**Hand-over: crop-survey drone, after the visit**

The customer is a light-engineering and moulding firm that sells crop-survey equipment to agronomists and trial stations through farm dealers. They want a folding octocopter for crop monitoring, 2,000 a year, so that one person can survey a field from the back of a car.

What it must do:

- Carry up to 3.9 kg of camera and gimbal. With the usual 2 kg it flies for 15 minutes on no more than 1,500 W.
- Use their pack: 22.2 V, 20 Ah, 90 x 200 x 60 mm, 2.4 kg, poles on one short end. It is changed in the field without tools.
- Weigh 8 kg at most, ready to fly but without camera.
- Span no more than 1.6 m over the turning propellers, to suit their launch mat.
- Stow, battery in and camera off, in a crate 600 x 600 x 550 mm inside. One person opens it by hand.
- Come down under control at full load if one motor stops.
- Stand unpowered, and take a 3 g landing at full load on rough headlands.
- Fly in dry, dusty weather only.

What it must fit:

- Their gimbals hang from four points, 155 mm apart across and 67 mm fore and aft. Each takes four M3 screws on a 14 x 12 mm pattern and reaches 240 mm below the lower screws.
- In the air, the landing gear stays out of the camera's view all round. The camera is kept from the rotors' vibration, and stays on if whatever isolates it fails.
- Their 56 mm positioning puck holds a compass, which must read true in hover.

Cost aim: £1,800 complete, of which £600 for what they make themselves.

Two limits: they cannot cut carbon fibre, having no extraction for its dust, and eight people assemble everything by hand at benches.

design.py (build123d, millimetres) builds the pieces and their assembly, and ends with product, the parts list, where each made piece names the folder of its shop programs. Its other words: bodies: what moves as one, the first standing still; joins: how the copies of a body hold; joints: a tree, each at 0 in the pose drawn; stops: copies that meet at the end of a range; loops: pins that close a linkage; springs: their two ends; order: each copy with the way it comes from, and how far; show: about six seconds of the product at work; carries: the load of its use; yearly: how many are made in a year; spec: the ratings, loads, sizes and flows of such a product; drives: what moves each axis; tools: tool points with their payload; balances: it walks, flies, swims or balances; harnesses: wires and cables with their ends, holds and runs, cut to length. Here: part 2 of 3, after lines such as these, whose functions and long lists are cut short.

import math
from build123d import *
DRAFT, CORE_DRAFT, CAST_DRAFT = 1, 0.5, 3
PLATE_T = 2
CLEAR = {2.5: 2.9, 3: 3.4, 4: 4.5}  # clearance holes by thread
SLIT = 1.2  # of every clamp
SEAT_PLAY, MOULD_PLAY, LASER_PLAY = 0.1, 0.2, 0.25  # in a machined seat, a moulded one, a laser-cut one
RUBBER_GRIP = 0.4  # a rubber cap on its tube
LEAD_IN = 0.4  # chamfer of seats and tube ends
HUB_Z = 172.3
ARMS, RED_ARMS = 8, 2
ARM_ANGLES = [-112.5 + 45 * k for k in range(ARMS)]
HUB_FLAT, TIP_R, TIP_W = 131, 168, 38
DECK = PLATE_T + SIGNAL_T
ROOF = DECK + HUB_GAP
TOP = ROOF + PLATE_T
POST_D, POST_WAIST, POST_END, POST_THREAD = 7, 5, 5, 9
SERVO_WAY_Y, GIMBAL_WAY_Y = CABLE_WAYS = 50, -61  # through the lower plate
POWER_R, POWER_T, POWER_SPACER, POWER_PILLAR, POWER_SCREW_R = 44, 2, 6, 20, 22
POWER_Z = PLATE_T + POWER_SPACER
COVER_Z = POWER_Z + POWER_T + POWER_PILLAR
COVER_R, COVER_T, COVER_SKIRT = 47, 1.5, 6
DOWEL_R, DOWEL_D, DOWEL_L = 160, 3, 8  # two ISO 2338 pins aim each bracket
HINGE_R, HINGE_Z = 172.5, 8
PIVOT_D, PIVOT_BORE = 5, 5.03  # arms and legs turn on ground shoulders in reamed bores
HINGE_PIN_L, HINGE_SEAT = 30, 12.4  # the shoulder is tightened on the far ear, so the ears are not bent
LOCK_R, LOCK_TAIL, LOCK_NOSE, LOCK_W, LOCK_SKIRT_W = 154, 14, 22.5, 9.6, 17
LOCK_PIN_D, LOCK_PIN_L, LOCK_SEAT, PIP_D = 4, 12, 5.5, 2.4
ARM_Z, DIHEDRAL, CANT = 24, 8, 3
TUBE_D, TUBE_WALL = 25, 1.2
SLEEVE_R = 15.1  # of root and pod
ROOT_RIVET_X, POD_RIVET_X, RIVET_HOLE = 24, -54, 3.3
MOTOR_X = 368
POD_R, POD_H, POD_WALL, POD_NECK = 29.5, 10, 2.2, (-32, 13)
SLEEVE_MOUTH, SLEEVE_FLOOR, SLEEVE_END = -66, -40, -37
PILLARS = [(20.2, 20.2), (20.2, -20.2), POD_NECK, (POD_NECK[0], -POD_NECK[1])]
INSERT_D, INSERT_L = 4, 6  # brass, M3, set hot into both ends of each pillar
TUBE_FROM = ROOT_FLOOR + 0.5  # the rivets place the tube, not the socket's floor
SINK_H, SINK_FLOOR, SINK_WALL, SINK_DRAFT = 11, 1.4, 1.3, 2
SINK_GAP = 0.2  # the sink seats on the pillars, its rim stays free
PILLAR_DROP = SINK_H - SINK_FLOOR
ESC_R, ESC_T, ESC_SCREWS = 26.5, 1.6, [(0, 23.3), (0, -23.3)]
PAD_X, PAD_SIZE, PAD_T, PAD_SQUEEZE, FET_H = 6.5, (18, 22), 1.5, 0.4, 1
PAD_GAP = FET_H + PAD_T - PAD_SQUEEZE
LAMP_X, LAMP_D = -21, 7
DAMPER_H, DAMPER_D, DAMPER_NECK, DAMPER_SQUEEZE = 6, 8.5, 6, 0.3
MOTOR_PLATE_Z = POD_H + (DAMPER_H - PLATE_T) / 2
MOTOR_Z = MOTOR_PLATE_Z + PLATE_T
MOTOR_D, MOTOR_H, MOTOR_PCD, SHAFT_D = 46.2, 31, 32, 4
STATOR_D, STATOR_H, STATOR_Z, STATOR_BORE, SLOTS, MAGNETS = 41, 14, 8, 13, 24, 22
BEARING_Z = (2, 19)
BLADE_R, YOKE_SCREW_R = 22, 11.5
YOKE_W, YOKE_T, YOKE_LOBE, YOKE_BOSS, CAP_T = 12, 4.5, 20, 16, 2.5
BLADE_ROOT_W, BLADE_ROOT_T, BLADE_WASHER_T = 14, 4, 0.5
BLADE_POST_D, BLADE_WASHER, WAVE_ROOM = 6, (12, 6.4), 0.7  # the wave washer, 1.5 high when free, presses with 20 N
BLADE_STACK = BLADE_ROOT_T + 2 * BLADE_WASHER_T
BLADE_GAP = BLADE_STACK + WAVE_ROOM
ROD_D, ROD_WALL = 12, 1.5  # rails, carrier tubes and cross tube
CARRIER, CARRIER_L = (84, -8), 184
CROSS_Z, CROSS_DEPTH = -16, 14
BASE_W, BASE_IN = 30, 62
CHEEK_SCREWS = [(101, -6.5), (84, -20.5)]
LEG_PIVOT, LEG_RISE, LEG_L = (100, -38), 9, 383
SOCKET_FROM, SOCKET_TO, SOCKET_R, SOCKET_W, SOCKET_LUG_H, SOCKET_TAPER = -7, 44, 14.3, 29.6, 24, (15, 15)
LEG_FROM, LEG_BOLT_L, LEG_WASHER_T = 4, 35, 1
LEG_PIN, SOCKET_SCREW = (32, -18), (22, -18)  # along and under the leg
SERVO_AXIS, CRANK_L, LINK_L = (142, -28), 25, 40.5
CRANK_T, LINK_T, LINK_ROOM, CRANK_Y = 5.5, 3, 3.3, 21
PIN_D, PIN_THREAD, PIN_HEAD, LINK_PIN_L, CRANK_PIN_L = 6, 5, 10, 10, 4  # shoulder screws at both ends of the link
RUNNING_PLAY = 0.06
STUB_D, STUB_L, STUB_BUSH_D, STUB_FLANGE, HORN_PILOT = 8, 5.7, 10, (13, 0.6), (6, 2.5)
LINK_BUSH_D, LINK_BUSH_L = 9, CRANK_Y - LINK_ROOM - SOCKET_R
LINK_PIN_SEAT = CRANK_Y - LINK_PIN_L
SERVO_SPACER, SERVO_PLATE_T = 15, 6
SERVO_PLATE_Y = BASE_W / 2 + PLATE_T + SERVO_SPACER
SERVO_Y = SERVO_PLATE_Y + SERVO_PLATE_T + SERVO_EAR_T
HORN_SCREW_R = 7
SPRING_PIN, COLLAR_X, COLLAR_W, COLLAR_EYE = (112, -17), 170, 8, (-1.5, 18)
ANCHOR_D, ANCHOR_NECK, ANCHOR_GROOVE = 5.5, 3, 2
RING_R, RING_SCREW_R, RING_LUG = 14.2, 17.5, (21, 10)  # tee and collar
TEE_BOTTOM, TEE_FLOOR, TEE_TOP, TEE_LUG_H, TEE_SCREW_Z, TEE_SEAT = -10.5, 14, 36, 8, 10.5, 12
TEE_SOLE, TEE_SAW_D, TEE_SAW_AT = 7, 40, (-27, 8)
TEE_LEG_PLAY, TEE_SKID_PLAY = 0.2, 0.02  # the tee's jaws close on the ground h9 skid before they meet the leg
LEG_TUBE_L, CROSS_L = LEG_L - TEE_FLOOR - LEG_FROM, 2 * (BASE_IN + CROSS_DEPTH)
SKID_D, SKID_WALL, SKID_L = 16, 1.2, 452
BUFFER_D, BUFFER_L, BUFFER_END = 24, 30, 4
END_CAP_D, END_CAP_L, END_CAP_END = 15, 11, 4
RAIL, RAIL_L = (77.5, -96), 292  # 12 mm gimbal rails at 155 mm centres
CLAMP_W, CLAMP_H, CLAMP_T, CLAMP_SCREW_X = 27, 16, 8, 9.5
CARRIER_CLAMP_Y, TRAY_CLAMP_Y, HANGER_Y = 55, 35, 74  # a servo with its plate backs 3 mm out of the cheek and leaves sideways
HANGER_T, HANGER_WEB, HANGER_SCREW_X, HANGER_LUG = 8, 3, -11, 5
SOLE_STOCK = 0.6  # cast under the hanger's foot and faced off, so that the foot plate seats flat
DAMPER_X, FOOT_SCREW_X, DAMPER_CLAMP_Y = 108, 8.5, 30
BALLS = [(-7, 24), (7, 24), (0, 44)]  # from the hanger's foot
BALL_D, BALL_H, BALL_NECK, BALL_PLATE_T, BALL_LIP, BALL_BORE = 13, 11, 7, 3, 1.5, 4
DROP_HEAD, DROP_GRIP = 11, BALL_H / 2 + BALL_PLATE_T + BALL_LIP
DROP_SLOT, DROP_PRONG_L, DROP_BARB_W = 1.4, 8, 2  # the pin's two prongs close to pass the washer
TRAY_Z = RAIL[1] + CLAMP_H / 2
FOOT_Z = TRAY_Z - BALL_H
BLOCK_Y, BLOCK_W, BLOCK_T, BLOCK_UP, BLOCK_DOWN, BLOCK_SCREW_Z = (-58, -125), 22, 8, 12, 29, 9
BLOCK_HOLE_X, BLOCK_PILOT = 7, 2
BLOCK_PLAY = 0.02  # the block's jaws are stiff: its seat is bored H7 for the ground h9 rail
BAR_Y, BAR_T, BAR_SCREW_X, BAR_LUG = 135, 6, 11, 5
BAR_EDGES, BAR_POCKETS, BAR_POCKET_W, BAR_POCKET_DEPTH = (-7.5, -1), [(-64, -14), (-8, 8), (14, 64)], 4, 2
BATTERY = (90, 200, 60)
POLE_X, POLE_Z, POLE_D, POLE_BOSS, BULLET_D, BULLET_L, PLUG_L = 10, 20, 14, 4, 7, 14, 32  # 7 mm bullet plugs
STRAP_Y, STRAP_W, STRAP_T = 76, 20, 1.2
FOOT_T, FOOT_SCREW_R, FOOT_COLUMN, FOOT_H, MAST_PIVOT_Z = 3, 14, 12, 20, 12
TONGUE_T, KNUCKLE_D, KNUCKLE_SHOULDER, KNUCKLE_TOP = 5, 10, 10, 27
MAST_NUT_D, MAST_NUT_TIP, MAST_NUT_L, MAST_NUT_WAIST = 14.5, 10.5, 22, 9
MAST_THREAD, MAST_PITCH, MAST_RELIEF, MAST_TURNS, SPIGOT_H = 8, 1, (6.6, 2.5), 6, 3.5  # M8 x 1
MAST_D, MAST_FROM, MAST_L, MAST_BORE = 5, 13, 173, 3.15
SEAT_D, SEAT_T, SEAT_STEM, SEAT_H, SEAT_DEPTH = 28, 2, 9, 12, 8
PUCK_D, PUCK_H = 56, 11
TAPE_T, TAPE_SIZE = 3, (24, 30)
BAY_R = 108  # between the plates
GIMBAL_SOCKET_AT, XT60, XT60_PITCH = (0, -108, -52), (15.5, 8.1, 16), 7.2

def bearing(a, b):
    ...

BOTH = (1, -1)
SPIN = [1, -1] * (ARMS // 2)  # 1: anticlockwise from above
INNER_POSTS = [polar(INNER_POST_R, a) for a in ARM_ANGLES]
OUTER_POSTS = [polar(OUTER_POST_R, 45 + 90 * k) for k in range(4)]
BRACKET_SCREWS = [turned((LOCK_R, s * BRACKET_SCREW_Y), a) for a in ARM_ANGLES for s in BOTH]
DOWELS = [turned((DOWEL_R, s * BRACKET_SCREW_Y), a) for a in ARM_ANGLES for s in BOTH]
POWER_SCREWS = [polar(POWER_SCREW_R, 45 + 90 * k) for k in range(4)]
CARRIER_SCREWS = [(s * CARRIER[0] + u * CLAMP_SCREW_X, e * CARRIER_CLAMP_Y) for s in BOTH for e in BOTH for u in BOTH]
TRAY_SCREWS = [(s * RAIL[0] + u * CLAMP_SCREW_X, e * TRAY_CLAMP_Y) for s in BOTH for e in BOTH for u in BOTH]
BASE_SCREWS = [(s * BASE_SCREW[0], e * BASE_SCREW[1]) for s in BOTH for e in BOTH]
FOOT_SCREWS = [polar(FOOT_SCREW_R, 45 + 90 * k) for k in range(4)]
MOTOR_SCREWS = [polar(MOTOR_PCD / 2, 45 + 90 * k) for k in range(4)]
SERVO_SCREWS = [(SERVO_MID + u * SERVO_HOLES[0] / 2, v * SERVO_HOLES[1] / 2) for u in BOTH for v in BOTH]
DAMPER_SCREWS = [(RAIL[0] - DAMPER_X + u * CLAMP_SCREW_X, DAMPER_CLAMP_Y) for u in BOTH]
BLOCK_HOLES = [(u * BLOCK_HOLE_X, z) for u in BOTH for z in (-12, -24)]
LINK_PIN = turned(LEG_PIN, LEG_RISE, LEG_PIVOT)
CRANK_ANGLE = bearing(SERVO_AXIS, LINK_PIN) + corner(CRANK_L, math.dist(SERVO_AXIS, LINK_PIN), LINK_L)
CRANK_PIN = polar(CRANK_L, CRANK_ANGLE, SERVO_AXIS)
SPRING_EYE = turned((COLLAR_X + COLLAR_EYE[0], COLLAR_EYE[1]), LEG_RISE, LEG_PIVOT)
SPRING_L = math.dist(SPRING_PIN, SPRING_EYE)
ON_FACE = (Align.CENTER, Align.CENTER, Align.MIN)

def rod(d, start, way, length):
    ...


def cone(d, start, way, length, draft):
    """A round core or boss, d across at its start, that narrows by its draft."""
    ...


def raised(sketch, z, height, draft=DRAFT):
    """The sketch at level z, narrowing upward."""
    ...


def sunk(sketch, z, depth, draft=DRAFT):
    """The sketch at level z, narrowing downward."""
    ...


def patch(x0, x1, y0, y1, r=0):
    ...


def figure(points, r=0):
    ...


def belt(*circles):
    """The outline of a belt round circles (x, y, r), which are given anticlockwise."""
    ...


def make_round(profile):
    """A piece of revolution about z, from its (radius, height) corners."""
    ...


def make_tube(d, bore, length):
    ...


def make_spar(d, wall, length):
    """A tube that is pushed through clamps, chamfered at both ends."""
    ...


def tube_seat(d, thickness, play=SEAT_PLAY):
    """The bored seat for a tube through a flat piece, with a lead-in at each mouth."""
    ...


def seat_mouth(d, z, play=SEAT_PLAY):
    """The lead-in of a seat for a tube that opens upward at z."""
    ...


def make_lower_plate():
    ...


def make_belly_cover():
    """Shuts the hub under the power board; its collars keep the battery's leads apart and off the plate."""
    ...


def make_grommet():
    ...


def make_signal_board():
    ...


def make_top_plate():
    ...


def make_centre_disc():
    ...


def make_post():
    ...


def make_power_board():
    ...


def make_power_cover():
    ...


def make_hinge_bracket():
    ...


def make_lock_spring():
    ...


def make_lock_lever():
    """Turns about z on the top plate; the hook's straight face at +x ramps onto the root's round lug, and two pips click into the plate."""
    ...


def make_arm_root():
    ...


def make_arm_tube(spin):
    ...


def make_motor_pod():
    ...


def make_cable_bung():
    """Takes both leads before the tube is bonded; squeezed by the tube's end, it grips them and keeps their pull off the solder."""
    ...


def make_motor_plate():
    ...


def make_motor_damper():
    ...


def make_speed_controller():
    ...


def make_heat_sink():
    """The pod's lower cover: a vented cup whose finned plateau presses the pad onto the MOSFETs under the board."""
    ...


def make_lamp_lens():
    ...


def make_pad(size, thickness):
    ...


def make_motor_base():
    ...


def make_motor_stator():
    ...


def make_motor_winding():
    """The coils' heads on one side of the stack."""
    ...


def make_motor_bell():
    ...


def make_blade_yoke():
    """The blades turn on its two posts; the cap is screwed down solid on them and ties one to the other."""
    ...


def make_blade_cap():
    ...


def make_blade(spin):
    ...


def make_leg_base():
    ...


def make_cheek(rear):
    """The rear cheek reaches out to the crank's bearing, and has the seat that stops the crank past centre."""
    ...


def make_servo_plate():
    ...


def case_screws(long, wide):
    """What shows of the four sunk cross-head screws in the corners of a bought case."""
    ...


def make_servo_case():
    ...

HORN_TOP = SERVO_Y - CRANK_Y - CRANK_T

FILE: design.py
def make_servo_output():
    with BuildPart() as output:
        add(make_round([(0, 4.05), (2.95, 4.05), (2.95, HORN_TOP - 2.5), (10, HORN_TOP - 2.5), (10, HORN_TOP), (2.95, HORN_TOP), (2.95, HORN_TOP + 2), (0, HORN_TOP + 2)]))
        with GridLocations(2 * HORN_SCREW_R, 0, 2, 1):
            Hole(1.25)
    return output.part


def make_cheek_bush():
    bore, seat, flange, top = STUB_D / 2, (STUB_BUSH_D - RUNNING_PLAY) / 2, STUB_FLANGE[0] / 2, PLATE_T + STUB_FLANGE[1]
    return make_round([(bore, 0), (seat, 0), (seat, PLATE_T), (flange, PLATE_T), (flange, top), (bore, top)])


def make_crank():
    """Its stub runs in the rear cheek, which takes three quarters of the link's thrust off the servo's shaft."""
    with BuildPart() as crank:
        with BuildSketch():
            add(belt((0, 0, 10.5), (CRANK_L, 0, 5.5)))
            with GridLocations(2 * HORN_SCREW_R, 0, 2, 1):
                Circle(CLEAR[2.5] / 2, mode=Mode.SUBTRACT)
            with Locations((CRANK_L, 0)):
                Circle(PIN_THREAD / 2, mode=Mode.SUBTRACT)
        extrude(amount=CRANK_T / 2, both=True)
        add(rod(PIN_D, (CRANK_L, 0, CRANK_T / 2), (0, 0, -1), CRANK_PIN_L - LINK_ROOM), mode=Mode.SUBTRACT)
        add(rod(STUB_D - RUNNING_PLAY, (0, 0, CRANK_T / 2), (0, 0, 1), STUB_L))
        add(rod(HORN_PILOT[0], (0, 0, -CRANK_T / 2), (0, 0, 1), HORN_PILOT[1]), mode=Mode.SUBTRACT)
    return crank.part


def make_link():
    with BuildPart() as link:
        with BuildSketch() as outline:
            add(patch(0, LINK_L, -3, 3))
            with Locations((0, 0), (LINK_L, 0)):
                Circle(5.5)
            fillet([v for v in outline.vertices() if abs(abs(v.Y) - 3) < 0.01], 4)
            with Locations((0, 0), (LINK_L, 0)):
                Circle(PIN_D / 2, mode=Mode.SUBTRACT)
        extrude(amount=LINK_T / 2, both=True)
    return link.part


def make_link_bush():
    """Spaces the link off the socket; it carries no load."""
    return make_tube(LINK_BUSH_D, PIN_D + SEAT_PLAY, LINK_BUSH_L)


def socket_section():
    with BuildSketch() as section:
        Circle(SOCKET_R)
        RectangleRounded(SOCKET_W, 12, 1)
        add(patch(-SOCKET_R, SOCKET_R, -SOCKET_LUG_H, 0, 1))
        Circle((TUBE_D + SEAT_PLAY) / 2, mode=Mode.SUBTRACT)
    return section.sketch


SOCKET_SLOPE = [(-SOCKET_TAPER[0], SOCKET_FROM), (-SOCKET_LUG_H, SOCKET_TAPER[1])]


def make_leg_socket():
    """z along the leg from its pivot. Either jaw can seat the link's pin; a screw of its own shuts the slit."""
    with BuildPart() as socket:
        extrude(Pos(0, 0, SOCKET_FROM) * socket_section(), SOCKET_TO - SOCKET_FROM)
        add(seat_mouth(TUBE_D, SOCKET_TO), mode=Mode.SUBTRACT)
        extrude(Plane.YZ * figure([*SOCKET_SLOPE, (-SOCKET_LUG_H, SOCKET_FROM)]), SOCKET_W, both=True, mode=Mode.SUBTRACT)
        extrude(patch(-SLIT / 2, SLIT / 2, -2 * SOCKET_LUG_H, 0), 2 * SOCKET_TO, both=True, mode=Mode.SUBTRACT)
        add(rod(PIVOT_BORE, (-SOCKET_W, 0, 0), (1, 0, 0), 2 * SOCKET_W), mode=Mode.SUBTRACT)
        add(rod(PIN_THREAD, (-SOCKET_W, LEG_PIN[1], LEG_PIN[0]), (1, 0, 0), 2 * SOCKET_W), mode=Mode.SUBTRACT)
        add([rod(PIN_D, (s * LINK_PIN_SEAT, LEG_PIN[1], LEG_PIN[0]), (s, 0, 0), SOCKET_W) for s in BOTH], mode=Mode.SUBTRACT)
        add(pinch_hole(3, (0, SOCKET_SCREW[1], SOCKET_SCREW[0]), (1, 0, 0), SOCKET_W), mode=Mode.SUBTRACT)
    return socket.part


def make_leg_tube():
    return make_spar(TUBE_D, TUBE_WALL, LEG_TUBE_L)


def make_skid():
    return make_spar(SKID_D, SKID_WALL, SKID_L)


def make_carrier_tube():
    return make_spar(ROD_D, ROD_WALL, CARRIER_L)


def make_cross_tube():
    return make_tube(ROD_D, ROD_D - 2 * ROD_WALL, CROSS_L)


def ring_outline():
    """A ring round the leg with a clamp lug at +x."""
    with BuildSketch() as outline:
        Circle(RING_R)
        add(patch(0, RING_LUG[0], -RING_LUG[1] / 2, RING_LUG[1] / 2, 0.8))
        fillet([v for v in outline.vertices() if v.X > 0 and abs(math.hypot(v.X, v.Y) - RING_R) < 0.01], 2.5)
    return outline.sketch


def pinch_hole(thread, at, way, reach):
    """A screw's way across a slit: clear toward its head, tapped beyond."""
    return [rod(CLEAR[thread], at, way, reach), rod(thread, at, -Vector(way), reach)]


def make_spring_collar():
    with BuildPart() as collar:
        with BuildSketch():
            add(ring_outline())
            add(patch(-COLLAR_EYE[1] - 3, 0, -1.2, 1.2, 0.6))
            Circle((TUBE_D + LASER_PLAY) / 2, mode=Mode.SUBTRACT)
            add(patch(0, TUBE_D, -SLIT / 2, SLIT / 2), mode=Mode.SUBTRACT)
        extrude(amount=COLLAR_W / 2, both=True)
        add(pinch_hole(2.5, (RING_SCREW_R, 0, 0), (0, 1, 0), 6), mode=Mode.SUBTRACT)
        add(rod(2.5, (-COLLAR_EYE[1], -3, COLLAR_EYE[0]), (0, 1, 0), 6), mode=Mode.SUBTRACT)
    return collar.part


def make_skid_tee():
    """The skid runs along x; the leg comes in from +z."""
    with BuildPart() as tee:
        add(rod(2 * RING_R, (0, 0, TEE_BOTTOM), (0, 0, 1), TEE_TOP - TEE_BOTTOM))
        extrude(Pos(0, 0, TEE_TOP - TEE_LUG_H) * ring_outline(), TEE_LUG_H)
        add(rod(TUBE_D + TEE_LEG_PLAY, (0, 0, TEE_FLOOR), (0, 0, 1), TEE_TOP), mode=Mode.SUBTRACT)
        add(seat_mouth(TUBE_D, TEE_TOP, TEE_LEG_PLAY), mode=Mode.SUBTRACT)
        add(rod(SKID_D + 2, (0, 0, 2), (0, 0, 1), TEE_TOP), mode=Mode.SUBTRACT)
        add(rod(SKID_D + TEE_SKID_PLAY, (-TUBE_D, 0, 0), (1, 0, 0), 2 * TUBE_D), mode=Mode.SUBTRACT)
        extrude(patch(0, TUBE_D, -SLIT / 2, SLIT / 2), TEE_TOP, mode=Mode.SUBTRACT)
        add(rod(TEE_SAW_D, (TEE_SAW_AT[0], -SLIT / 2, TEE_SAW_AT[1]), (0, 1, 0), SLIT), mode=Mode.SUBTRACT)  # frees the skid's jaws
        with BuildSketch(Plane.YZ):  # bevelled, so that the rubber buffers reach the ground first
            add([figure([(s * TEE_SOLE / 2, TEE_BOTTOM), (s * TUBE_D, TEE_BOTTOM), (s * TUBE_D, TEE_BOTTOM + TUBE_D - TEE_SOLE / 2)]) for s in BOTH])
        extrude(amount=TUBE_D, both=True, mode=Mode.SUBTRACT)
        add(pinch_hole(2.5, (RING_SCREW_R, 0, TEE_TOP - TEE_LUG_H / 2), (0, 1, 0), 6), mode=Mode.SUBTRACT)
        add(pinch_hole(2.5, (0, 0, TEE_SCREW_Z), (0, 1, 0), TUBE_D), mode=Mode.SUBTRACT)
        add(rod(5, (0, TEE_SEAT, TEE_SCREW_Z), (0, 1, 0), 5), mode=Mode.SUBTRACT)
    return tee.part


def make_skid_buffer():
    r, bore, top = BUFFER_D / 2, (SKID_D - RUBBER_GRIP) / 2, BUFFER_END
    grooves = [p for z in (-18, -8) for p in ((r, z - 1.2), (r - 0.9, z - 0.5), (r - 0.9, z + 0.5), (r, z + 1.2))]
    return make_round([(0, 0), (bore, 0), (bore, top - BUFFER_L), (r - 1.5, top - BUFFER_L), (r, top - BUFFER_L + 2), *grooves, (r, top - 3), (r - 1, top - 1), (r - 3, top), (0, top)])


def make_end_cap():
    with BuildPart() as cap:
        add(rod(END_CAP_D, (0, 0, END_CAP_END), (0, 0, -1), END_CAP_L))
        fillet(cap.edges().sort_by(Axis.Z)[-1], 4.5)
        add(rod(ROD_D - RUBBER_GRIP, (0, 0, 0), (0, 0, -1), END_CAP_L), mode=Mode.SUBTRACT)
    return cap.part


def make_spring_anchor():
    """A pillar between the cheeks; the spring's eye lies in its groove."""
    r, neck, shoulder = ANCHOR_D / 2, ANCHOR_NECK / 2, (BASE_W - ANCHOR_GROOVE) / 2
    half = [(0, 0), (r, 0), (r, shoulder), (neck, shoulder)]
    with BuildPart() as anchor:
        add(make_round(half + [(x, BASE_W - z) for x, z in half[::-1]]))
        add([rod(3, (0, 0, 0), (0, 0, 1), POST_THREAD), rod(3, (0, 0, BASE_W), (0, 0, -1), POST_THREAD)], mode=Mode.SUBTRACT)
    return anchor.part


def make_leg_spring():
    """Along z from the anchor pin: eye, long tail, coil, eye."""
    wire, eye = 0.4, SPRING_L - 3.6
    start, end = SPRING_L - 70, eye - 3
    turns = [(3.5 - 0.4 * (k % 2), start + 2 + (end - start - 3) * k / 40) for k in range(41)]
    ferrule = [(wire - 0.02, start - 12), (1.4, start - 12), (1.4, start - 7), (wire - 0.02, start - 7)]
    with BuildPart() as spring:
        add(make_round([(0, 2.4), (wire - 0.02, 2.4), *ferrule, (wire - 0.02, start), *turns, (1, end + 0.1), (0, end + 0.1)]))
        add(make_round([(0, start + 0.5), (2.7, start + 2.3), (2.7, end - 1.3), (0, end - 0.4)]), mode=Mode.SUBTRACT)
        add(rod(1.2, (0, 1.9, start), (0, 0, 1), SPRING_L), mode=Mode.SUBTRACT)
        with Locations(Location((0, 0, 0.3), (0, 90, 0))):
            Torus(2.2, wire)
        with Locations(Location((0, 0, eye), (90, 0, 0))):
            Torus(3, wire)
    return spring.part


# ---------------------------------------------------------------- payload cradle
def make_rail():
    return make_spar(ROD_D, ROD_WALL, RAIL_L)


def make_tube_clamp(stock=0):
    with BuildPart() as clamp:
        with BuildSketch():
            RectangleRounded(CLAMP_W, CLAMP_H, 1.5)
            add(patch(0, CLAMP_W, -SLIT / 2, SLIT / 2), mode=Mode.SUBTRACT)
        extrude(amount=CLAMP_T / 2, both=True)
        add(tube_seat(ROD_D - stock, CLAMP_T), mode=Mode.SUBTRACT)
        for s in BOTH:
            add(pinch_hole(3, (s * CLAMP_SCREW_X, 0, 0), (0, 1, 0), CLAMP_H), mode=Mode.SUBTRACT)
    return clamp.part


HANGER_FOOT = (DAMPER_X - CARRIER[0], FOOT_Z - CARRIER[1])


def hanger_casting(eye_core=11):
    """About the carrier tube: eye, spine with a web for the avionics, strut and foot."""
    x, y = HANGER_FOOT
    with BuildSketch() as frame:
        add(figure([(-6, -HANGER_LUG), (-6, -47), (x - 6, y + 7), (x - 12, y + 6), (x - 12, y - SOLE_STOCK), (x + 12, y - SOLE_STOCK), (x + 12, y + 6), (x + 4, y + 7), (6, -44),
                    (6, HANGER_LUG), (HANGER_SCREW_X - 4, HANGER_LUG), (HANGER_SCREW_X - 4, -HANGER_LUG)], 1))
        Circle(7.8)
    with BuildPart() as hanger:
        add(raised(frame.sketch, 0, HANGER_T / 2, 1.5))
        add(raised(patch(0, 33, -50, -4, 4), 0, HANGER_WEB / 2, CAST_DRAFT))
        add(sunk(patch(-3.8, 3.8, -43, -10, 1.5), HANGER_T / 2, 2.8, 5), mode=Mode.SUBTRACT)
        add(sunk(belt((1.8, -49, 2.3), (x - 3.5, y + 11, 2.2)), HANGER_T / 2, 2.8, 5), mode=Mode.SUBTRACT)
        add(sunk(patch(17, 22, -35, -19, 2), HANGER_WEB / 2, HANGER_WEB / 2, 5), mode=Mode.SUBTRACT)
        add(cone(eye_core, (0, 0, 0), (0, 0, 1), HANGER_T, -CAST_DRAFT), mode=Mode.SUBTRACT)
        mirror(about=Plane.XY)
    return hanger.part


def make_hanger():
    with BuildPart() as hanger:
        add(hanger_casting())
        split(bisect_by=Plane((0, HANGER_FOOT[1], 0), z_dir=(0, 1, 0)))
        add(tube_seat(ROD_D, HANGER_T), mode=Mode.SUBTRACT)
        extrude(patch(-20, 0, -SLIT / 2, SLIT / 2), HANGER_T, both=True, mode=Mode.SUBTRACT)
        add(pinch_hole(2.5, (HANGER_SCREW_X, 0, 0), (0, -1, 0), HANGER_LUG + 1), mode=Mode.SUBTRACT)
        add([rod(3, (HANGER_FOOT[0] + s * FOOT_SCREW_X, HANGER_FOOT[1], 0), (0, 1, 0), 8) for s in BOTH], mode=Mode.SUBTRACT)
    return hanger.part


def make_foot_plate():
    with BuildPart() as plate:
        with BuildSketch():
            add(belt((-9, -22, 5), (9, -22, 5), (*BALLS[1], 7), (*BALLS[2], 8), (*BALLS[0], 7)))
            with Locations(*BALLS):
                Circle(BALL_NECK / 2, mode=Mode.SUBTRACT)
            with GridLocations(2 * FOOT_SCREW_X, 0, 2, 1):
                Circle(CLEAR[3] / 2, mode=Mode.SUBTRACT)
            with Locations((0, 11)):
                SlotOverall(9, 4, mode=Mode.SUBTRACT)
        extrude(amount=BALL_PLATE_T / 2, both=True)
    return plate.part


def make_damper_plate():
    with BuildPart() as plate:
        with BuildSketch():
            add(belt((*BALLS[0], 7), (*BALLS[1], 7), (*BALLS[2], 8), (*DAMPER_SCREWS[1], 5)))
            with Locations(*BALLS):
                Circle(BALL_NECK / 2, mode=Mode.SUBTRACT)
            with Locations(*DAMPER_SCREWS):
                Circle(CLEAR[3] / 2, mode=Mode.SUBTRACT)
        extrude(amount=BALL_PLATE_T / 2, both=True)
    return plate.part


def make_ball_damper():
    neck, seat = BALL_NECK / 2, BALL_H / 2
    lip = seat + BALL_PLATE_T
    with BuildPart() as ball:
        with BuildSketch(Plane.XZ):
            with BuildLine():
                ThreePointArc((5, -seat), (BALL_D / 2, 0), (5, seat))
                end = [(5, seat), (neck, seat), (neck, lip), (5, lip), (4.4, lip + BALL_LIP), (BALL_BORE / 2, lip + BALL_LIP)]
                Polyline(*end, *[(r, -z) for r, z in end[::-1]])
            make_face()
        revolve(axis=Axis.Z)
    return ball.part


def make_drop_pin():
    """Goes through a ball damper and snaps into its washer: it keeps the cradle if the rubber tears."""
    r, neck, top = (BALL_BORE - MOULD_PLAY) / 2, 1.5, DROP_GRIP + 1
    with BuildPart() as pin:
        add(make_round([(0, -top), (DROP_HEAD / 2, -top), (DROP_HEAD / 2, -DROP_GRIP), (r, -DROP_GRIP), (r, DROP_GRIP), (neck, DROP_GRIP), (neck, top), (r, top), (1.1, top + 3), (0, top + 3)]))
        with BuildSketch(Plane.XY.offset(top - DROP_PRONG_L)):
            Rectangle(DROP_HEAD, DROP_SLOT)
        with BuildSketch(Plane.XY.offset(top)):
            Circle(DROP_HEAD / 2)
            Rectangle(DROP_BARB_W, 2 * DROP_HEAD, mode=Mode.SUBTRACT)
        extrude(amount=2 * DROP_PRONG_L, mode=Mode.SUBTRACT)
        with Locations((0, 0, -top - 1)):
            Box(DROP_HEAD - 2, 1.2, 2)
    return pin.part


def make_gimbal_block(stock=0):
    with BuildPart() as block:
        with BuildSketch():
            add(patch(-BLOCK_W / 2, BLOCK_W / 2, -BLOCK_DOWN, BLOCK_UP, 0.8))
            add(patch(-SLIT / 2, SLIT / 2, 0, BLOCK_W), mode=Mode.SUBTRACT)
            with Locations(*BLOCK_HOLES):
                Circle(1.5, mode=Mode.SUBTRACT)  # M3 for a camera gimbal
        extrude(amount=BLOCK_T / 2, both=True)
        add(tube_seat(ROD_D - stock, BLOCK_T, BLOCK_PLAY), mode=Mode.SUBTRACT)
        add([rod(BLOCK_PILOT, (s * BLOCK_HOLE_X, -BLOCK_DOWN, 0), (0, 1, 0), BLOCK_PILOT) for s in BOTH], mode=Mode.SUBTRACT)
        add(pinch_hole(2.5, (0, BLOCK_SCREW_Z, 0), (1, 0, 0), BLOCK_W), mode=Mode.SUBTRACT)
    return block.part


def make_cross_bar(stock=0):
    x = RAIL[0]
    with BuildPart() as bar:
        with BuildSketch():
            add(patch(0, x, *BAR_EDGES))
            add(patch(x, x + BAR_SCREW_X + 4, -BAR_LUG, BAR_LUG, 1))
            with Locations((x, 0)):
                Circle(8.5)
            add(patch(x, x + 20, -SLIT / 2, SLIT / 2), mode=Mode.SUBTRACT)
        extrude(amount=BAR_T / 2, both=True)
        add(Pos(x, 0, 0) * tube_seat(ROD_D - stock, BAR_T), mode=Mode.SUBTRACT)
        add(pinch_hole(2.5, (x + BAR_SCREW_X, 0, 0), (0, -1, 0), BAR_LUG + 1), mode=Mode.SUBTRACT)
        mirror(about=Plane.YZ)
        with BuildSketch(*[Plane.XY.offset(s * BAR_T / 2) for s in BOTH]):
            for start, end in BAR_POCKETS:
                with Locations(((start + end) / 2, sum(BAR_EDGES) / 2)):
                    SlotCenterToCenter(end - start, BAR_POCKET_W)
        extrude(amount=BAR_POCKET_DEPTH, both=True, mode=Mode.SUBTRACT)
    return bar.part


def make_battery_tray():
    with BuildPart() as tray:
        with BuildSketch() as outline:
            Rectangle(BATTERY[0] + 18, BATTERY[1])
            Rectangle(2 * RAIL[0] + CLAMP_W + 2, 2 * TRAY_CLAMP_Y + 35)
            fillet(outline.vertices(), 4)
            with GridLocations(BATTERY[0] + STRAP_T, 2 * STRAP_Y, 2, 2):
                SlotOverall(STRAP_W + 5, 4, rotation=90, mode=Mode.SUBTRACT)
            with GridLocations(0, 62, 1, 3):
                RectangleRounded(50, 44, 8, mode=Mode.SUBTRACT)
            with Locations(*TRAY_SCREWS):
                Circle(CLEAR[3] / 2, mode=Mode.SUBTRACT)
        extrude(amount=PLATE_T)
    return tray.part


def make_battery():
    with BuildPart() as battery:
        Box(*BATTERY, align=ON_FACE)
        fillet(battery.edges(), 4)
        for s in BOTH:
            mouth = (s * POLE_X, BATTERY[1] / 2 + POLE_BOSS, POLE_Z)
            add(rod(POLE_D + 3, mouth, (0, -1, 0), POLE_BOSS))
            add(Plane(mouth, z_dir=(0, 1, 0)) * make_battery_plug(s > 0), mode=Mode.SUBTRACT)
    return battery.part


def make_battery_plug(male):
    """AS150: the male has its pin in a shroud, the female a nose that enters the shroud, so the poles can't be swapped."""
    pin, r, nose = BULLET_D / 2, POLE_D / 2, POLE_D / 2 - 1.2
    if male:
        contact = [(0, -BULLET_L), (pin - 1, -BULLET_L), (pin, 1 - BULLET_L), (pin, 0), (nose, 0), (nose, -BULLET_L - 1), (r, -BULLET_L - 1)]
    else:
        contact = [(0, -1), (pin, -1), (pin, -BULLET_L - 1), (nose, -BULLET_L - 1), (nose, 0), (r, 0)]
    return make_round(contact + [(r, 12), (r - 1.2, 14), (r - 1.2, PLUG_L - 6), (r - 2, PLUG_L), (0, PLUG_L)])


def make_gimbal_socket():
    """XT60, hanging mouth down."""
    with BuildPart() as socket:
        with BuildSketch() as section:
            Rectangle(*XT60[:2])
            chamfer(section.vertices().group_by(Axis.X)[0], 2.5)
        extrude(amount=-XT60[2])
        add([rod(3.5, (s * XT60_PITCH / 2, 0, -XT60[2]), (0, 0, 1), 8) for s in BOTH], mode=Mode.SUBTRACT)
    return socket.part


def make_strap():
    x = BATTERY[0] / 2
    with BuildPart() as strap:
        with BuildSketch(Plane.XZ):
            add(patch(-x - STRAP_T, x + STRAP_T, -PLATE_T - STRAP_T, BATTERY[2] + STRAP_T, 1 + STRAP_T))
            add(patch(-x, x, -PLATE_T, BATTERY[2], 1), mode=Mode.SUBTRACT)
        extrude(amount=STRAP_W / 2, both=True)
    return strap.part


# ---------------------------------------------------------------- mast and avionics
def foot_outline():
    with BuildSketch() as outline:
        for angle in (45, -45):
            SlotCenterToCenter(2 * FOOT_SCREW_R, 8, rotation=angle)
        fillet([v for v in outline.vertices() if math.hypot(v.X, v.Y) < 8], 5)
    return outline.sketch


def make_mast_foot():
    with BuildPart() as foot:
        extrude(foot_outline(), FOOT_T)
        with Locations(*FOOT_SCREWS):
            Hole(CLEAR[2.5] / 2)
        with BuildSketch():
            RectangleRounded(FOOT_COLUMN, FOOT_COLUMN, 2)
        extrude(amount=FOOT_H - SPIGOT_H - 0.5)
        Cylinder((FOOT_COLUMN - SEAT_PLAY) / 2, FOOT_H, align=ON_FACE)
        with Locations((0, 0, MAST_PIVOT_Z - KNUCKLE_D / 2)):
            Box(TONGUE_T + 0.06, 2 * KNUCKLE_D, FOOT_H, align=ON_FACE, mode=Mode.SUBTRACT)
        add([rod(MAST_BORE, (0, 0, MAST_PIVOT_Z), (1, 0, 0), 10), rod(3, (0, 0, MAST_PIVOT_Z), (-1, 0, 0), 10)], mode=Mode.SUBTRACT)
    return foot.part


def make_mast_knuckle():
    """About its pivot. The tongue's square corner stops it upright, the round one lets it fold aft."""
    r, crest, neck, under = KNUCKLE_D / 2, MAST_THREAD / 2, MAST_RELIEF[0] / 2, KNUCKLE_SHOULDER - MAST_RELIEF[1]
    with BuildPart() as knuckle:
        add(make_round([(0, -r), (r, -r), (r, under), (neck, under), (neck, KNUCKLE_SHOULDER), (crest, KNUCKLE_SHOULDER), (crest, KNUCKLE_TOP - 0.6), (crest - 0.6, KNUCKLE_TOP), (0, KNUCKLE_TOP)]))
        add(rod(MAST_D + SEAT_PLAY, (0, 0, MAST_FROM), (0, 0, 1), KNUCKLE_TOP), mode=Mode.SUBTRACT)
        with BuildSketch(Plane.XZ):
            add([patch(TONGUE_T / 2, KNUCKLE_D, -KNUCKLE_D, KNUCKLE_SHOULDER), patch(-KNUCKLE_D, -TONGUE_T / 2, -KNUCKLE_D, KNUCKLE_SHOULDER)])
        extrude(amount=KNUCKLE_D, both=True, mode=Mode.SUBTRACT)
        with BuildSketch(Plane.YZ):
            add(patch(0, KNUCKLE_D, -KNUCKLE_D, 0))
            Circle(r, mode=Mode.SUBTRACT)
        extrude(amount=KNUCKLE_D, both=True, mode=Mode.SUBTRACT)
        add(rod(MAST_BORE, (-r, 0, 0), (1, 0, 0), KNUCKLE_D), mode=Mode.SUBTRACT)
    return knuckle.part


def make_mast_nut():
    """Runs on the knuckle. Screwed down, its skirt closes over the foot's spigot and locks the mast upright."""
    r, skirt, bore = MAST_NUT_D / 2, FOOT_COLUMN / 2, MAST_THREAD / 2
    return make_round([(skirt + LEAD_IN, 0), (r, 0), (r, MAST_NUT_WAIST), (MAST_NUT_TIP / 2, MAST_NUT_L), (bore, MAST_NUT_L), (bore, SPIGOT_H), (skirt, SPIGOT_H), (skirt, LEAD_IN)])


def make_mast_rod():
    return make_tube(MAST_D, 0, MAST_L)


def make_puck_seat():
    bore, stem, under = (MAST_D + SEAT_PLAY) / 2, SEAT_STEM / 2, SEAT_H - SEAT_T
    return make_round([(bore, 0), (stem - 0.5, 0), (stem, 0.5), (stem, under - 1), (stem + 1, under), (SEAT_D / 2, under), (SEAT_D / 2, SEAT_H), (0, SEAT_H), (0, SEAT_DEPTH), (bore, SEAT_DEPTH)])


def make_gps_puck():
    r = PUCK_D / 2
    with BuildPart() as puck:
        with BuildSketch(Plane.XZ):
            with BuildLine():
                Polyline((0, PUCK_H), (0, 0), (r - 2, 0), (r, 2), (r, 4))
                Spline((r, 4), (r - 8, PUCK_H - 1.8), (0, PUCK_H), tangents=((0, 1), (-1, 0)))
            make_face()
        revolve(axis=Axis.Z)
    return puck.part


def make_case(size, screwed=False):
    """A bought electronic unit: a two-part case with a sunk label field."""
    long, wide, high = size
    with BuildPart() as case:
        with BuildSketch():
            RectangleRounded(long, wide, 3)
        extrude(amount=high)
        chamfer(case.edges().group_by(Axis.Z)[-1], 0.8)
        with BuildSketch(Plane.XY.offset(2)):
            Rectangle(long + 1, wide + 1)
            RectangleRounded(long - 0.6, wide - 0.6, 2.7, mode=Mode.SUBTRACT)
        extrude(amount=0.4, mode=Mode.SUBTRACT)
        with BuildSketch(Plane.XY.offset(high)):
            RectangleRounded(long / 3, wide / 3, 1)
        extrude(amount=-0.3, mode=Mode.SUBTRACT)
        if screwed:
            add(Pos(0, 0, high) * case_screws(long - 2, wide - 2), mode=Mode.SUBTRACT)
    return case.part


def make_aerial(lead, lean):
    """A sleeve dipole that hangs by its lead from a self-adhesive mount."""
    with BuildPart() as aerial:
        add(make_round([(0, 0), (4.5, 0), (4.5, -1), (2, -1.5), (2, -4), (0, -4)]))
        dipole = make_round([(0, 0), (0.9, 0), (0.9, -lead), (2.5, -lead), (4.5, -lead - 20), (4.5, -lead - 36), (1.7, -lead - 37), (1.7, -lead - 43), (0, -lead - 44)])
        add(Location((0, 0, -2.5), (0, lean, 0)) * dipole)
    return aerial.part


# ---------------------------------------------------------------- standard parts
CAP_HEADS = {2.5: (4.5, 2.5, 2), 3: (5.5, 3, 2.5), 4: (7, 4, 3)}  # ISO 4762: across, high, key
BUTTON_HEADS = {2.5: (4.7, 1.4, 1.5), 3: (5.7, 1.65, 2), 4: (7.6, 2.2, 2.5)}  # ISO 7380
NUTS = {2.5: (5, 2, 2), 4: (7, 3.2, 5)}  # across flats, hexagon's height, whole height


def make_socket_screw(profile, key):
    top = max(z for _, z in profile)
    with BuildPart() as screw:
        add(make_round(profile))
        with BuildSketch(Plane.XY.offset(top)):
            RegularPolygon(key / 2, 6, major_radius=False)
        extrude(amount=-key / 2, mode=Mode.SUBTRACT)
    return screw.part


def make_screw(name):
    standard, size = name.split(" M")
    d, length = map(float, size.split("x"))
    shank = [(0, -length), (d / 2, -length), (d / 2, 0)]
    if standard == "ISO4762":
        across, high, key = CAP_HEADS[d]
        return make_socket_screw(shank + [(across / 2, 0), (across / 2, high), (0, high)], key)
    across, high, key = BUTTON_HEADS[d]
    return make_socket_screw(shank + [(across / 2, 0), (0.46 * across, 0.4 * high), (0.22 * across, high), (0, high)], key)


def make_shoulder_screw(d, length, thread, thread_l, head, head_h):
    r, top = (d - 0.03) / 2, length + head_h  # the shoulder is ground to f9
    return make_socket_screw([(0, -thread_l), (thread / 2, -thread_l), (thread / 2, 0), (r, 0), (r, length), (head / 2, length), (head / 2, top), (0, top)], d / 2)


def make_dowel():
    r = DOWEL_D / 2
    return make_round([(0, 0), (r - 0.3, 0), (r, 0.3), (r, DOWEL_L - 0.3), (r - 0.3, DOWEL_L), (0, DOWEL_L)])


def make_tapping_screw():
    return make_round([(0, -6.5), (0.2, -6.5), (1.1, -4.7), (1.1, 0), (2.1, 0), (2.1, 1), (1.4, 1.8), (0, 1.8)])


def make_nut(d):
    flats, hexagon, high = NUTS[d]
    with BuildPart() as nut:
        with BuildSketch():
            RegularPolygon(flats / 2, 6, major_radius=False)
        extrude(amount=hexagon)
        Cylinder(0.45 * flats, high, align=ON_FACE)
        Hole(d / 2)
    return nut.part


def make_rivet():
    grip = SLEEVE_R - TUBE_D / 2 + TUBE_WALL + 0.1
    return make_round([(0, -grip - 2.2), (1.7, -grip - 2.2), (2.3, -grip - 1), (1.6, -grip), (1.6, 0), (3.2, 0), (3.2, 0.4), (1, 1.2), (1, 0.3), (0, 0.3)])


# ---------------------------------------------------------------- where everything stands
HUB = Pos(0, 0, HUB_Z)
FLIP = Rot(180, 0, 0)
ON_EDGE = Rot(90, 0, 0)  # a piece drawn with y up
ALONG = Location(Plane.YZ)  # a piece drawn with z along the tube
STATIONS = [HUB * Rot(0, 0, a) for a in ARM_ANGLES]
LOCKS = [at * Pos(LOCK_R, 0, TOP) for at in STATIONS]
ARM_FRAMES = [at * Pos(TIP_R, 0, ARM_Z) * Rot(0, -DIHEDRAL, 0) for at in STATIONS]
PODS = [at * Pos(MOTOR_X, 0, 0) * Rot(spin * CANT, 0, 0) for at, spin in zip(ARM_FRAMES, SPIN)]
SINKS = [at * Pos(0, 0, -SINK_GAP) for at in PODS]
MOTORS = [at * Pos(0, 0, MOTOR_Z) for at in PODS]
YOKES = [at * Pos(0, 0, MOTOR_H) for at in MOTORS]
BLADES = [[at * Rot(0, 0, a) * Pos(BLADE_R, 0, YOKE_T + BLADE_STACK / 2) for a in (0, 180)] for at in YOKES]
LEGS = [HUB * Rot(0, 0, a) * Pos(LEG_PIVOT[0], 0, LEG_PIVOT[1]) * Rot(0, -LEG_RISE, 0) for a in (0, 180)]
COLLARS = [at * Pos(COLLAR_X, 0, 0) * ALONG * Rot(0, 0, -90) for at in LEGS]
TEES = [at * Pos(LEG_L, 0, 0) * ALONG * FLIP * Rot(0, 0, a) for at, a in zip(LEGS, (0, 180))]
CORNERS = [(s, e) for s in BOTH for e in (-1, 1)]  # right front, right rear, left front, left rear
MAST = HUB * Pos(0, 0, TOP + MAST_PIVOT_Z)

SEAT = MAST * Pos(0, 0, MAST_FROM + MAST_L - SEAT_DEPTH)
BAYS = [HUB * Rot(0, 0, a) * Pos(0, -BAY_R, DECK) for a in (0, -90, 180)]  # controller, regulator, retract box
POLES = [HUB * Location(Plane((s * POLE_X, BATTERY[1] / 2 + POLE_BOSS, TRAY_Z + PLATE_T + POLE_Z), z_dir=(0, 1, 0))) for s in BOTH]
CHEEK_Y = BASE_W / 2 + PLATE_T
HANGER_FACE = -HANGER_Y - HANGER_WEB / 2


def facing(side, xz, y, way):
    """On the right (1) or left (-1) side, with x outboard and z pointing aft (1) or forward (-1)."""
    return HUB * Location(Plane((side * xz[0], y, xz[1]), (side, 0, 0), (0, way, 0)))


def upright(side, xz, y):
    """For a flat piece that is drawn as seen from the front."""
    return facing(side, xz, y, -side)


def level(side, end, z):
    """For a damper plate at a hanger's foot: x outboard, y toward that end."""
    return HUB * Location(Plane((side * DAMPER_X, end * HANGER_Y, z), (side, 0, 0), (0, 0, side * end)))


def pointing(at, way):
    return Location(Plane(at, z_dir=way))


SERVOS = [facing(s, SERVO_AXIS, SERVO_Y, -1) for s in BOTH]
HORNS = [at * Rot(0, 0, s * CRANK_ANGLE) for at, s in zip(SERVOS, BOTH)]
HANGERS = [upright(s, CARRIER, e * HANGER_Y) for s, e in CORNERS]
DROP_PINS = [HUB * Pos(s * (DAMPER_X + BALLS[2][0]), e * (HANGER_Y + BALLS[2][1]), FOOT_Z + BALL_H / 2) for s, e in CORNERS]
BLOCKS = [upright(s, RAIL, y) for s in BOTH for y in BLOCK_Y]
SPRINGS = [upright(s, SPRING_PIN, 0) * Rot(0, 0, bearing(SPRING_PIN, SPRING_EYE)) * Rot(0, 90, 0) for s in BOTH]

# Every machine screw runs in metal and takes thread locker. An unlocked arm swings freely, and is lowered by hand.
SCREWS = {
    "Deck screw": "ISO7380 M3x8", "Roof screw": "ISO7380 M3x8", "Disc screw": "ISO7380 M3x8", "Power screw": "ISO7380 M3x20", "Cover screw": "ISO7380 M3x6",
    "Motor screw": "ISO7380 M3x6", "Sink screw": "ISO7380 M3x8", "Yoke screw": "ISO4762 M3x8", "Blade screw": "ISO7380 M3x12",
    "Base screw": "ISO7380 M3x8", "Cheek screw": "ISO4762 M3x8", "Servo plate screw": "ISO4762 M3x30", "Servo screw": "ISO4762 M3x8", "Horn screw": "ISO7380 M2.5x8",
    "Socket screw": "ISO4762 M3x25", "Anchor screw": "ISO4762 M3x8", "Collar screw": "ISO4762 M2.5x10",
    "Tee screw": "ISO4762 M2.5x10", "Skid screw": "ISO4762 M2.5x25", "Carrier screw": "ISO7380 M3x16", "Tray screw": "ISO7380 M3x16", "Cradle screw": "ISO7380 M3x16",
    "Hanger screw": "ISO4762 M2.5x10", "Foot plate screw": "ISO7380 M3x8", "Block screw": "ISO4762 M2.5x20", "Bar screw": "ISO4762 M2.5x10",
    "Mast foot screw": "ISO4762 M2.5x8", "Mast screw": "ISO4762 M3x12",
}

if __name__ == "__main__":
    sizes = {size: make_screw(size) for size in set(SCREWS.values())}
    screw = {name: sizes[size] for name, size in SCREWS.items()}
    nut = {d: make_nut(d) for d in NUTS}
    post, bracket, lever = make_post(), make_hinge_bracket(), make_lock_lever()
    power_spacer, power_pillar, servo_spacer = make_tube(6, 3.2, POWER_SPACER), make_tube(6, 3, POWER_PILLAR), make_tube(6, 3.2, SERVO_SPACER)
    lock_screw, lock_spring = make_shoulder_screw(LOCK_PIN_D, LOCK_PIN_L, 3, 4, 6, 3), make_lock_spring()
    hinge_screw, leg_bolt = make_shoulder_screw(PIVOT_D, HINGE_PIN_L, 4, 5, 8, 2.2), make_shoulder_screw(PIVOT_D, LEG_BOLT_L, 4, 8, 9, 4)
    link_bolt, crank_screw = make_shoulder_screw(PIN_D, LINK_PIN_L, PIN_THREAD, 9.5, PIN_HEAD, 4.5), make_shoulder_screw(PIN_D, CRANK_PIN_L, PIN_THREAD, 5, PIN_HEAD, 2.2)
    dowel, insert, leg_washer = make_dowel(), make_round([(1.5, 0), (INSERT_D / 2, 0), (INSERT_D / 2, -INSERT_L), (1.5, -INSERT_L)]), make_tube(10, 5.3, LEG_WASHER_T)
    root, pod, motor_plate, motor_damper = make_arm_root(), make_motor_pod(), make_motor_plate(), make_motor_damper()
    arm_tube, blade = {s: make_arm_tube(s) for s in BOTH}, {s: make_blade(s) for s in BOTH}
    rivet, damper_screw, tapping_screw = make_rivet(), make_shoulder_screw(4, DAMPER_H, 3, 7, 7, 3), make_tapping_screw()
    esc, sink, lens, thermal_pad, tape = make_speed_controller(), make_heat_sink(), make_lamp_lens(), make_pad(PAD_SIZE, PAD_T), make_pad(TAPE_SIZE, TAPE_T)
    motor_base, stator, winding, bell = make_motor_base(), make_motor_stator(), make_motor_winding(), make_motor_bell()
    motor_bearing, motor_clip = make_tube(9, SHAFT_D, 4), make_tube(7, 3.2, 0.6)
    yoke, cap, blade_washer, wave_washer = make_blade_yoke(), make_blade_cap(), make_tube(*BLADE_WASHER, BLADE_WASHER_T), make_tube(*BLADE_WASHER, WAVE_ROOM)
    front_cheek, rear_cheek, cheek_bush = make_cheek(False), make_cheek(True), make_cheek_bush()
    bung, grommet, drop_pin, drop_washer = make_cable_bung(), make_grommet(), make_drop_pin(), make_tube(DROP_HEAD, 3.1, 1)
    base, servo_plate, servo_case, servo_output = make_leg_base(), make_servo_plate(), make_servo_case(), make_servo_output()
    crank, link, link_bush, socket = make_crank(), make_link(), make_link_bush(), make_leg_socket()
    leg_tube, skid, carrier_tube, rail = make_leg_tube(), make_skid(), make_carrier_tube(), make_rail()
    collar, tee, buffer, end_cap, spring = make_spring_collar(), make_skid_tee(), make_skid_buffer(), make_end_cap(), make_leg_spring()
    clamp, hanger, foot_plate, damper_plate, ball = make_tube_clamp(), make_hanger(), make_foot_plate(), make_damper_plate(), make_ball_damper()
    anchor, block, bar, strap = make_spring_anchor(), make_gimbal_block(), make_cross_bar(), make_strap()
    assembly = Compound(children=[
        HUB * make_lower_plate(),  # Lower plate-1
        HUB * Pos(0, 0, PLATE_T) * make_signal_board(),  # Signal board-1
        *[HUB * Pos(0, y, PLATE_T / 2) * grommet for y in CABLE_WAYS],  # Grommet
        HUB * Pos(0, 0, ROOF) * make_top_plate(),  # Top plate-1
        HUB * Pos(0, 0, ROOF) * make_centre_disc(),  # Centre disc-1
        *[HUB * Pos(x, y, DECK) * post for x, y in OUTER_POSTS + INNER_POSTS],  # Post
        *[at * Pos(TIP_R, 0, DECK) * ON_EDGE * bracket for at in STATIONS],  # Hinge bracket
        *[HUB * Pos(x, y, 0) * dowel for x, y in DOWELS],  # Bracket dowel
        *[HUB * Pos(x, y, 0) * FLIP * screw["Deck screw"] for x, y in BRACKET_SCREWS + OUTER_POSTS + INNER_POSTS],  # Deck screw
        *[HUB * Pos(x, y, TOP) * screw["Roof screw"] for x, y in BRACKET_SCREWS + OUTER_POSTS],  # Roof screw
        *[HUB * Pos(x, y, TOP) * screw["Disc screw"] for x, y in INNER_POSTS],  # Disc screw
        *[HUB * Pos(x, y, PLATE_T) * power_spacer for x, y in POWER_SCREWS],  # Power spacer
        HUB * Pos(0, 0, POWER_Z) * make_power_board(),  # Power board-1
        *[HUB * Pos(x, y, POWER_Z + POWER_T) * power_pillar for x, y in POWER_SCREWS],  # Power pillar
        HUB * make_belly_cover(),  # Belly cover-1
        *[HUB * Pos(x, y, -COVER_T) * FLIP * screw["Power screw"] for x, y in POWER_SCREWS],  # Power screw
        HUB * Pos(0, 0, COVER_Z) * make_power_cover(),  # Power cover-1
        *[HUB * Pos(x, y, COVER_Z + COVER_T) * screw["Cover screw"] for x, y in POWER_SCREWS],  # Cover screw
        *[at * lever for at in LOCKS],  # Lock lever
        *[at * Pos(0, 0, LOCK_SEAT) * lock_spring for at in LOCKS],  # Lock spring
        *[at * Pos(0, 0, -PLATE_T) * lock_screw for at in LOCKS],  # Lock screw
        *[at * pointing((HINGE_R, HINGE_SEAT, HINGE_Z), (0, -1, 0)) * hinge_screw for at in STATIONS],  # Hinge screw
        *[at * ON_EDGE * root for at in ARM_FRAMES[:RED_ARMS]],  # Front arm root
        *[at * ON_EDGE * root for at in ARM_FRAMES[RED_ARMS:]],  # Arm root
        *[at * Pos(TUBE_FROM, 0, 0) * ALONG * arm_tube[1] for at in ARM_FRAMES[::2]],  # Arm tube CCW
        *[at * Pos(TUBE_FROM, 0, 0) * ALONG * arm_tube[-1] for at in ARM_FRAMES[1::2]],  # Arm tube CW
        *[at * pod for at in PODS[:RED_ARMS]],  # Front motor pod
        *[at * pod for at in PODS[RED_ARMS:]],  # Motor pod
        *[at * Pos(x, y, 0) * end * insert for at in PODS for end in (Pos(0, 0, POD_H), Pos(0, 0, -PILLAR_DROP - SINK_GAP) * FLIP) for x, y in PILLARS],  # Pod insert
        *[at * pointing((ROOT_RIVET_X, s * SLEEVE_R, 0), (0, s, 0)) * rivet for at in ARM_FRAMES for s in BOTH],  # Root rivet
        *[at * Pos(SLEEVE_FLOOR, 0, 0) * ALONG * bung for at in PODS],  # Cable bung
        *[at * pointing((POD_RIVET_X, s * SLEEVE_R, 0), (0, s, 0)) * rivet for at in PODS for s in BOTH],  # Pod rivet
        *[at * Pos(0, 0, MOTOR_PLATE_Z) * motor_plate for at in PODS],  # Motor plate
        *[at * Pos(x, y, POD_H) * motor_damper for at in PODS for x, y in PILLARS],  # Motor damper
        *[at * Pos(x, y, POD_H) * damper_screw for at in PODS for x, y in PILLARS],  # Damper screw
        *[at * Pos(0, 0, -ESC_T) * esc for at in PODS],  # Speed controller
        *[at * Pos(x, y, -ESC_T) * FLIP * tapping_screw for at in PODS for x, y in ESC_SCREWS],  # Controller screw
        *[at * Pos(PAD_X, 0, -ESC_T - PAD_GAP) * thermal_pad for at in PODS],  # Thermal pad
        *[at * sink for at in SINKS],  # Heat sink
        *[at * Pos(LAMP_X, 0, -PILLAR_DROP) * lens for at in SINKS],  # Lamp lens
        *[at * Pos(x, y, -SINK_H) * FLIP * screw["Sink screw"] for at in SINKS for x, y in PILLARS],  # Sink screw
        *[at * motor_base for at in MOTORS],  # Motor base
        *[at * stator for at in MOTORS],  # Motor stator
        *[at * Pos(0, 0, z) * winding for at in MOTORS for z in (STATOR_Z - 2, STATOR_Z + STATOR_H)],  # Motor winding
        *[at * Pos(0, 0, z) * motor_bearing for at in MOTORS for z in BEARING_Z],  # Motor bearing
        *[at * bell for at in MOTORS],  # Motor bell
        *[at * Pos(0, 0, BEARING_Z[0] - 0.68) * motor_clip for at in MOTORS],  # Motor clip
        *[at * Pos(x, y, -PLATE_T) * FLIP * screw["Motor screw"] for at in MOTORS for x, y in MOTOR_SCREWS],  # Motor screw
        *[at * yoke for at in YOKES],  # Blade yoke
        *[at * Pos(s * YOKE_SCREW_R, 0, YOKE_T) * screw["Yoke screw"] for at in YOKES for s in BOTH],  # Yoke screw
        *[at * blade[1] for pair in BLADES[::2] for at in pair],  # Propeller blade CCW
        *[at * blade[-1] for pair in BLADES[1::2] for at in pair],  # Propeller blade CW
        *[at * Pos(0, 0, z) * blade_washer for pair in BLADES for z in (-BLADE_STACK / 2, BLADE_ROOT_T / 2) for at in pair],  # Blade washer
        *[at * Pos(0, 0, BLADE_STACK / 2) * wave_washer for pair in BLADES for at in pair],  # Blade wave washer
        *[at * Pos(0, 0, YOKE_T + BLADE_GAP) * cap for at in YOKES[:RED_ARMS]],  # Front blade cap
        *[at * Pos(0, 0, YOKE_T + BLADE_GAP) * cap for at in YOKES[RED_ARMS:]],  # Blade cap
        *[at * Pos(0, 0, BLADE_STACK / 2 + WAVE_ROOM + CAP_T) * screw["Blade screw"] for pair in BLADES for at in pair],  # Blade screw
        HUB * Pos(-CROSS_L / 2, 0, CROSS_Z) * ALONG * make_cross_tube(),  # Cross tube-1
        *[upright(s, (0, 0), 0) * base for s in BOTH],  # Leg base
        *[HUB * Pos(x, y, PLATE_T) * screw["Base screw"] for x, y in BASE_SCREWS],  # Base screw
        *[facing(s, CARRIER, -CARRIER_L / 2, 1) * carrier_tube for s in BOTH],  # Carrier tube
        *[upright(s, (0, 0), PLATE_T / 2 - CHEEK_Y) * front_cheek for s in BOTH],  # Cheek
        *[upright(s, (0, 0), CHEEK_Y - PLATE_T / 2) * rear_cheek for s in BOTH],  # Bearing cheek
        *[facing(s, SERVO_AXIS, BASE_W / 2, 1) * cheek_bush for s in BOTH],  # Cheek bush
        *[facing(s, xz, -CHEEK_Y, -1) * screw["Cheek screw"] for s in BOTH for xz in CHEEK_SCREWS],  # Cheek screw
        *[facing(s, xz, CHEEK_Y, 1) * servo_spacer for s in BOTH for xz in CHEEK_SCREWS],  # Servo spacer
        *[upright(s, (0, 0), SERVO_PLATE_Y + SERVO_PLATE_T / 2) * servo_plate for s in BOTH],  # Servo plate
        *[facing(s, xz, SERVO_PLATE_Y + SERVO_PLATE_T, 1) * screw["Servo plate screw"] for s in BOTH for xz in CHEEK_SCREWS],  # Servo plate screw
        *[at * servo_case for at in SERVOS],  # Servo case
        *[at * servo_output for at in HORNS],  # Servo output
        *[at * Pos(x, y, 0) * FLIP * screw["Servo screw"] for at in SERVOS for x, y in SERVO_SCREWS],  # Servo screw
        *[at * Pos(0, 0, HORN_TOP + CRANK_T / 2) * crank for at in HORNS],  # Crank
        *[at * Pos(s * HORN_SCREW_R, 0, HORN_TOP + CRANK_T) * screw["Horn screw"] for at in HORNS for s in BOTH],  # Horn screw
        *[facing(s, CRANK_PIN, CRANK_Y - LINK_ROOM + CRANK_PIN_L, -1) * crank_screw for s in BOTH],  # Crank screw
        *[upright(s, CRANK_PIN, CRANK_Y - LINK_ROOM / 2) * Rot(0, 0, bearing(CRANK_PIN, LINK_PIN)) * link for s in BOTH],  # Link
        *[at * ALONG * socket for at in LEGS],  # Leg socket
        *[facing(s, LINK_PIN, SOCKET_R, 1) * link_bush for s in BOTH],  # Link bush
        *[facing(s, LINK_PIN, LINK_PIN_SEAT, 1) * link_bolt for s in BOTH],  # Link bolt
        *[at * pointing((SOCKET_SCREW[0], SOCKET_R, SOCKET_SCREW[1]), (0, 1, 0)) * screw["Socket screw"] for at in LEGS],  # Socket screw
        *[facing(s, LEG_PIVOT, -CHEEK_Y, -1) * leg_washer for s in BOTH],  # Leg washer
        *[facing(s, LEG_PIVOT, CHEEK_Y, -1) * leg_bolt for s in BOTH],  # Leg bolt
        *[facing(s, LEG_PIVOT, CHEEK_Y, 1) * nut[4] for s in BOTH],  # Leg nut
        *[facing(s, SPRING_PIN, -BASE_W / 2, 1) * anchor for s in BOTH],  # Spring anchor
        *[facing(s, SPRING_PIN, e * CHEEK_Y, e) * screw["Anchor screw"] for s, e in CORNERS],  # Anchor screw
        *[at * spring for at in SPRINGS],  # Leg spring
        *[at * Pos(LEG_FROM, 0, 0) * ALONG * leg_tube for at in LEGS],  # Leg tube
        *[at * collar for at in COLLARS],  # Spring collar
        *[at * pointing((RING_SCREW_R, RING_LUG[1] / 2, 0), (0, 1, 0)) * screw["Collar screw"] for at in COLLARS],  # Collar screw
        *[at * tee for at in TEES],  # Skid tee
        *[at * pointing((RING_SCREW_R, RING_LUG[1] / 2, TEE_TOP - TEE_LUG_H / 2), (0, 1, 0)) * screw["Tee screw"] for at in TEES],  # Tee screw
        *[at * pointing((0, TEE_SEAT, TEE_SCREW_Z), (0, 1, 0)) * screw["Skid screw"] for at in TEES],  # Skid screw
        *[at * Pos(-SKID_L / 2, 0, 0) * ALONG * skid for at in TEES],  # Skid
        *[at * pointing((e * SKID_L / 2, 0, 0), (e, 0, 0)) * buffer for at in TEES for e in (-1, 1)],  # Skid buffer
        *[upright(s, CARRIER, e * CARRIER_CLAMP_Y) * clamp for s, e in CORNERS],  # Tube clamp
        *[upright(s, RAIL, e * TRAY_CLAMP_Y) * clamp for s, e in CORNERS],  # Tube clamp
        *[upright(s, RAIL, e * (HANGER_Y + DAMPER_CLAMP_Y)) * clamp for s, e in CORNERS],  # Tube clamp
        *[HUB * Pos(x, y, DECK) * screw["Carrier screw"] for x, y in CARRIER_SCREWS],  # Carrier screw
        *[at * hanger for at in HANGERS],  # Hanger
        *[at * pointing((HANGER_SCREW_X, -HANGER_LUG, 0), (0, -1, 0)) * screw["Hanger screw"] for at in HANGERS],  # Hanger screw
        *[facing(s, CARRIER, e * CARRIER_L / 2, e) * end_cap for s, e in CORNERS],  # End cap
        *[facing(s, RAIL, e * RAIL_L / 2, e) * end_cap for s, e in CORNERS],  # End cap
        *[level(s, e, FOOT_Z - BALL_PLATE_T / 2) * foot_plate for s, e in CORNERS],  # Foot plate
        *[HUB * Pos(s * DAMPER_X + u * FOOT_SCREW_X, e * HANGER_Y, FOOT_Z - BALL_PLATE_T) * FLIP * screw["Foot plate screw"] for s, e in CORNERS for u in BOTH],  # Foot plate screw
        *[level(s, e, FOOT_Z + BALL_H / 2) * Pos(x, y, 0) * ball for s, e in CORNERS for x, y in BALLS],  # Ball damper
        *[level(s, e, TRAY_Z + BALL_PLATE_T / 2) * damper_plate for s, e in CORNERS],  # Damper plate
        *[at * drop_pin for at in DROP_PINS],  # Drop pin
        *[at * Pos(0, 0, DROP_GRIP) * drop_washer for at in DROP_PINS],  # Drop washer
        *[HUB * Pos(s * (DAMPER_X + x), e * (HANGER_Y + y), TRAY_Z + BALL_PLATE_T) * screw["Cradle screw"] for s, e in CORNERS for x, y in DAMPER_SCREWS],  # Cradle screw
        *[facing(s, RAIL, -RAIL_L / 2, 1) * rail for s in BOTH],  # Rail
        *[at * block for at in BLOCKS],  # Gimbal block
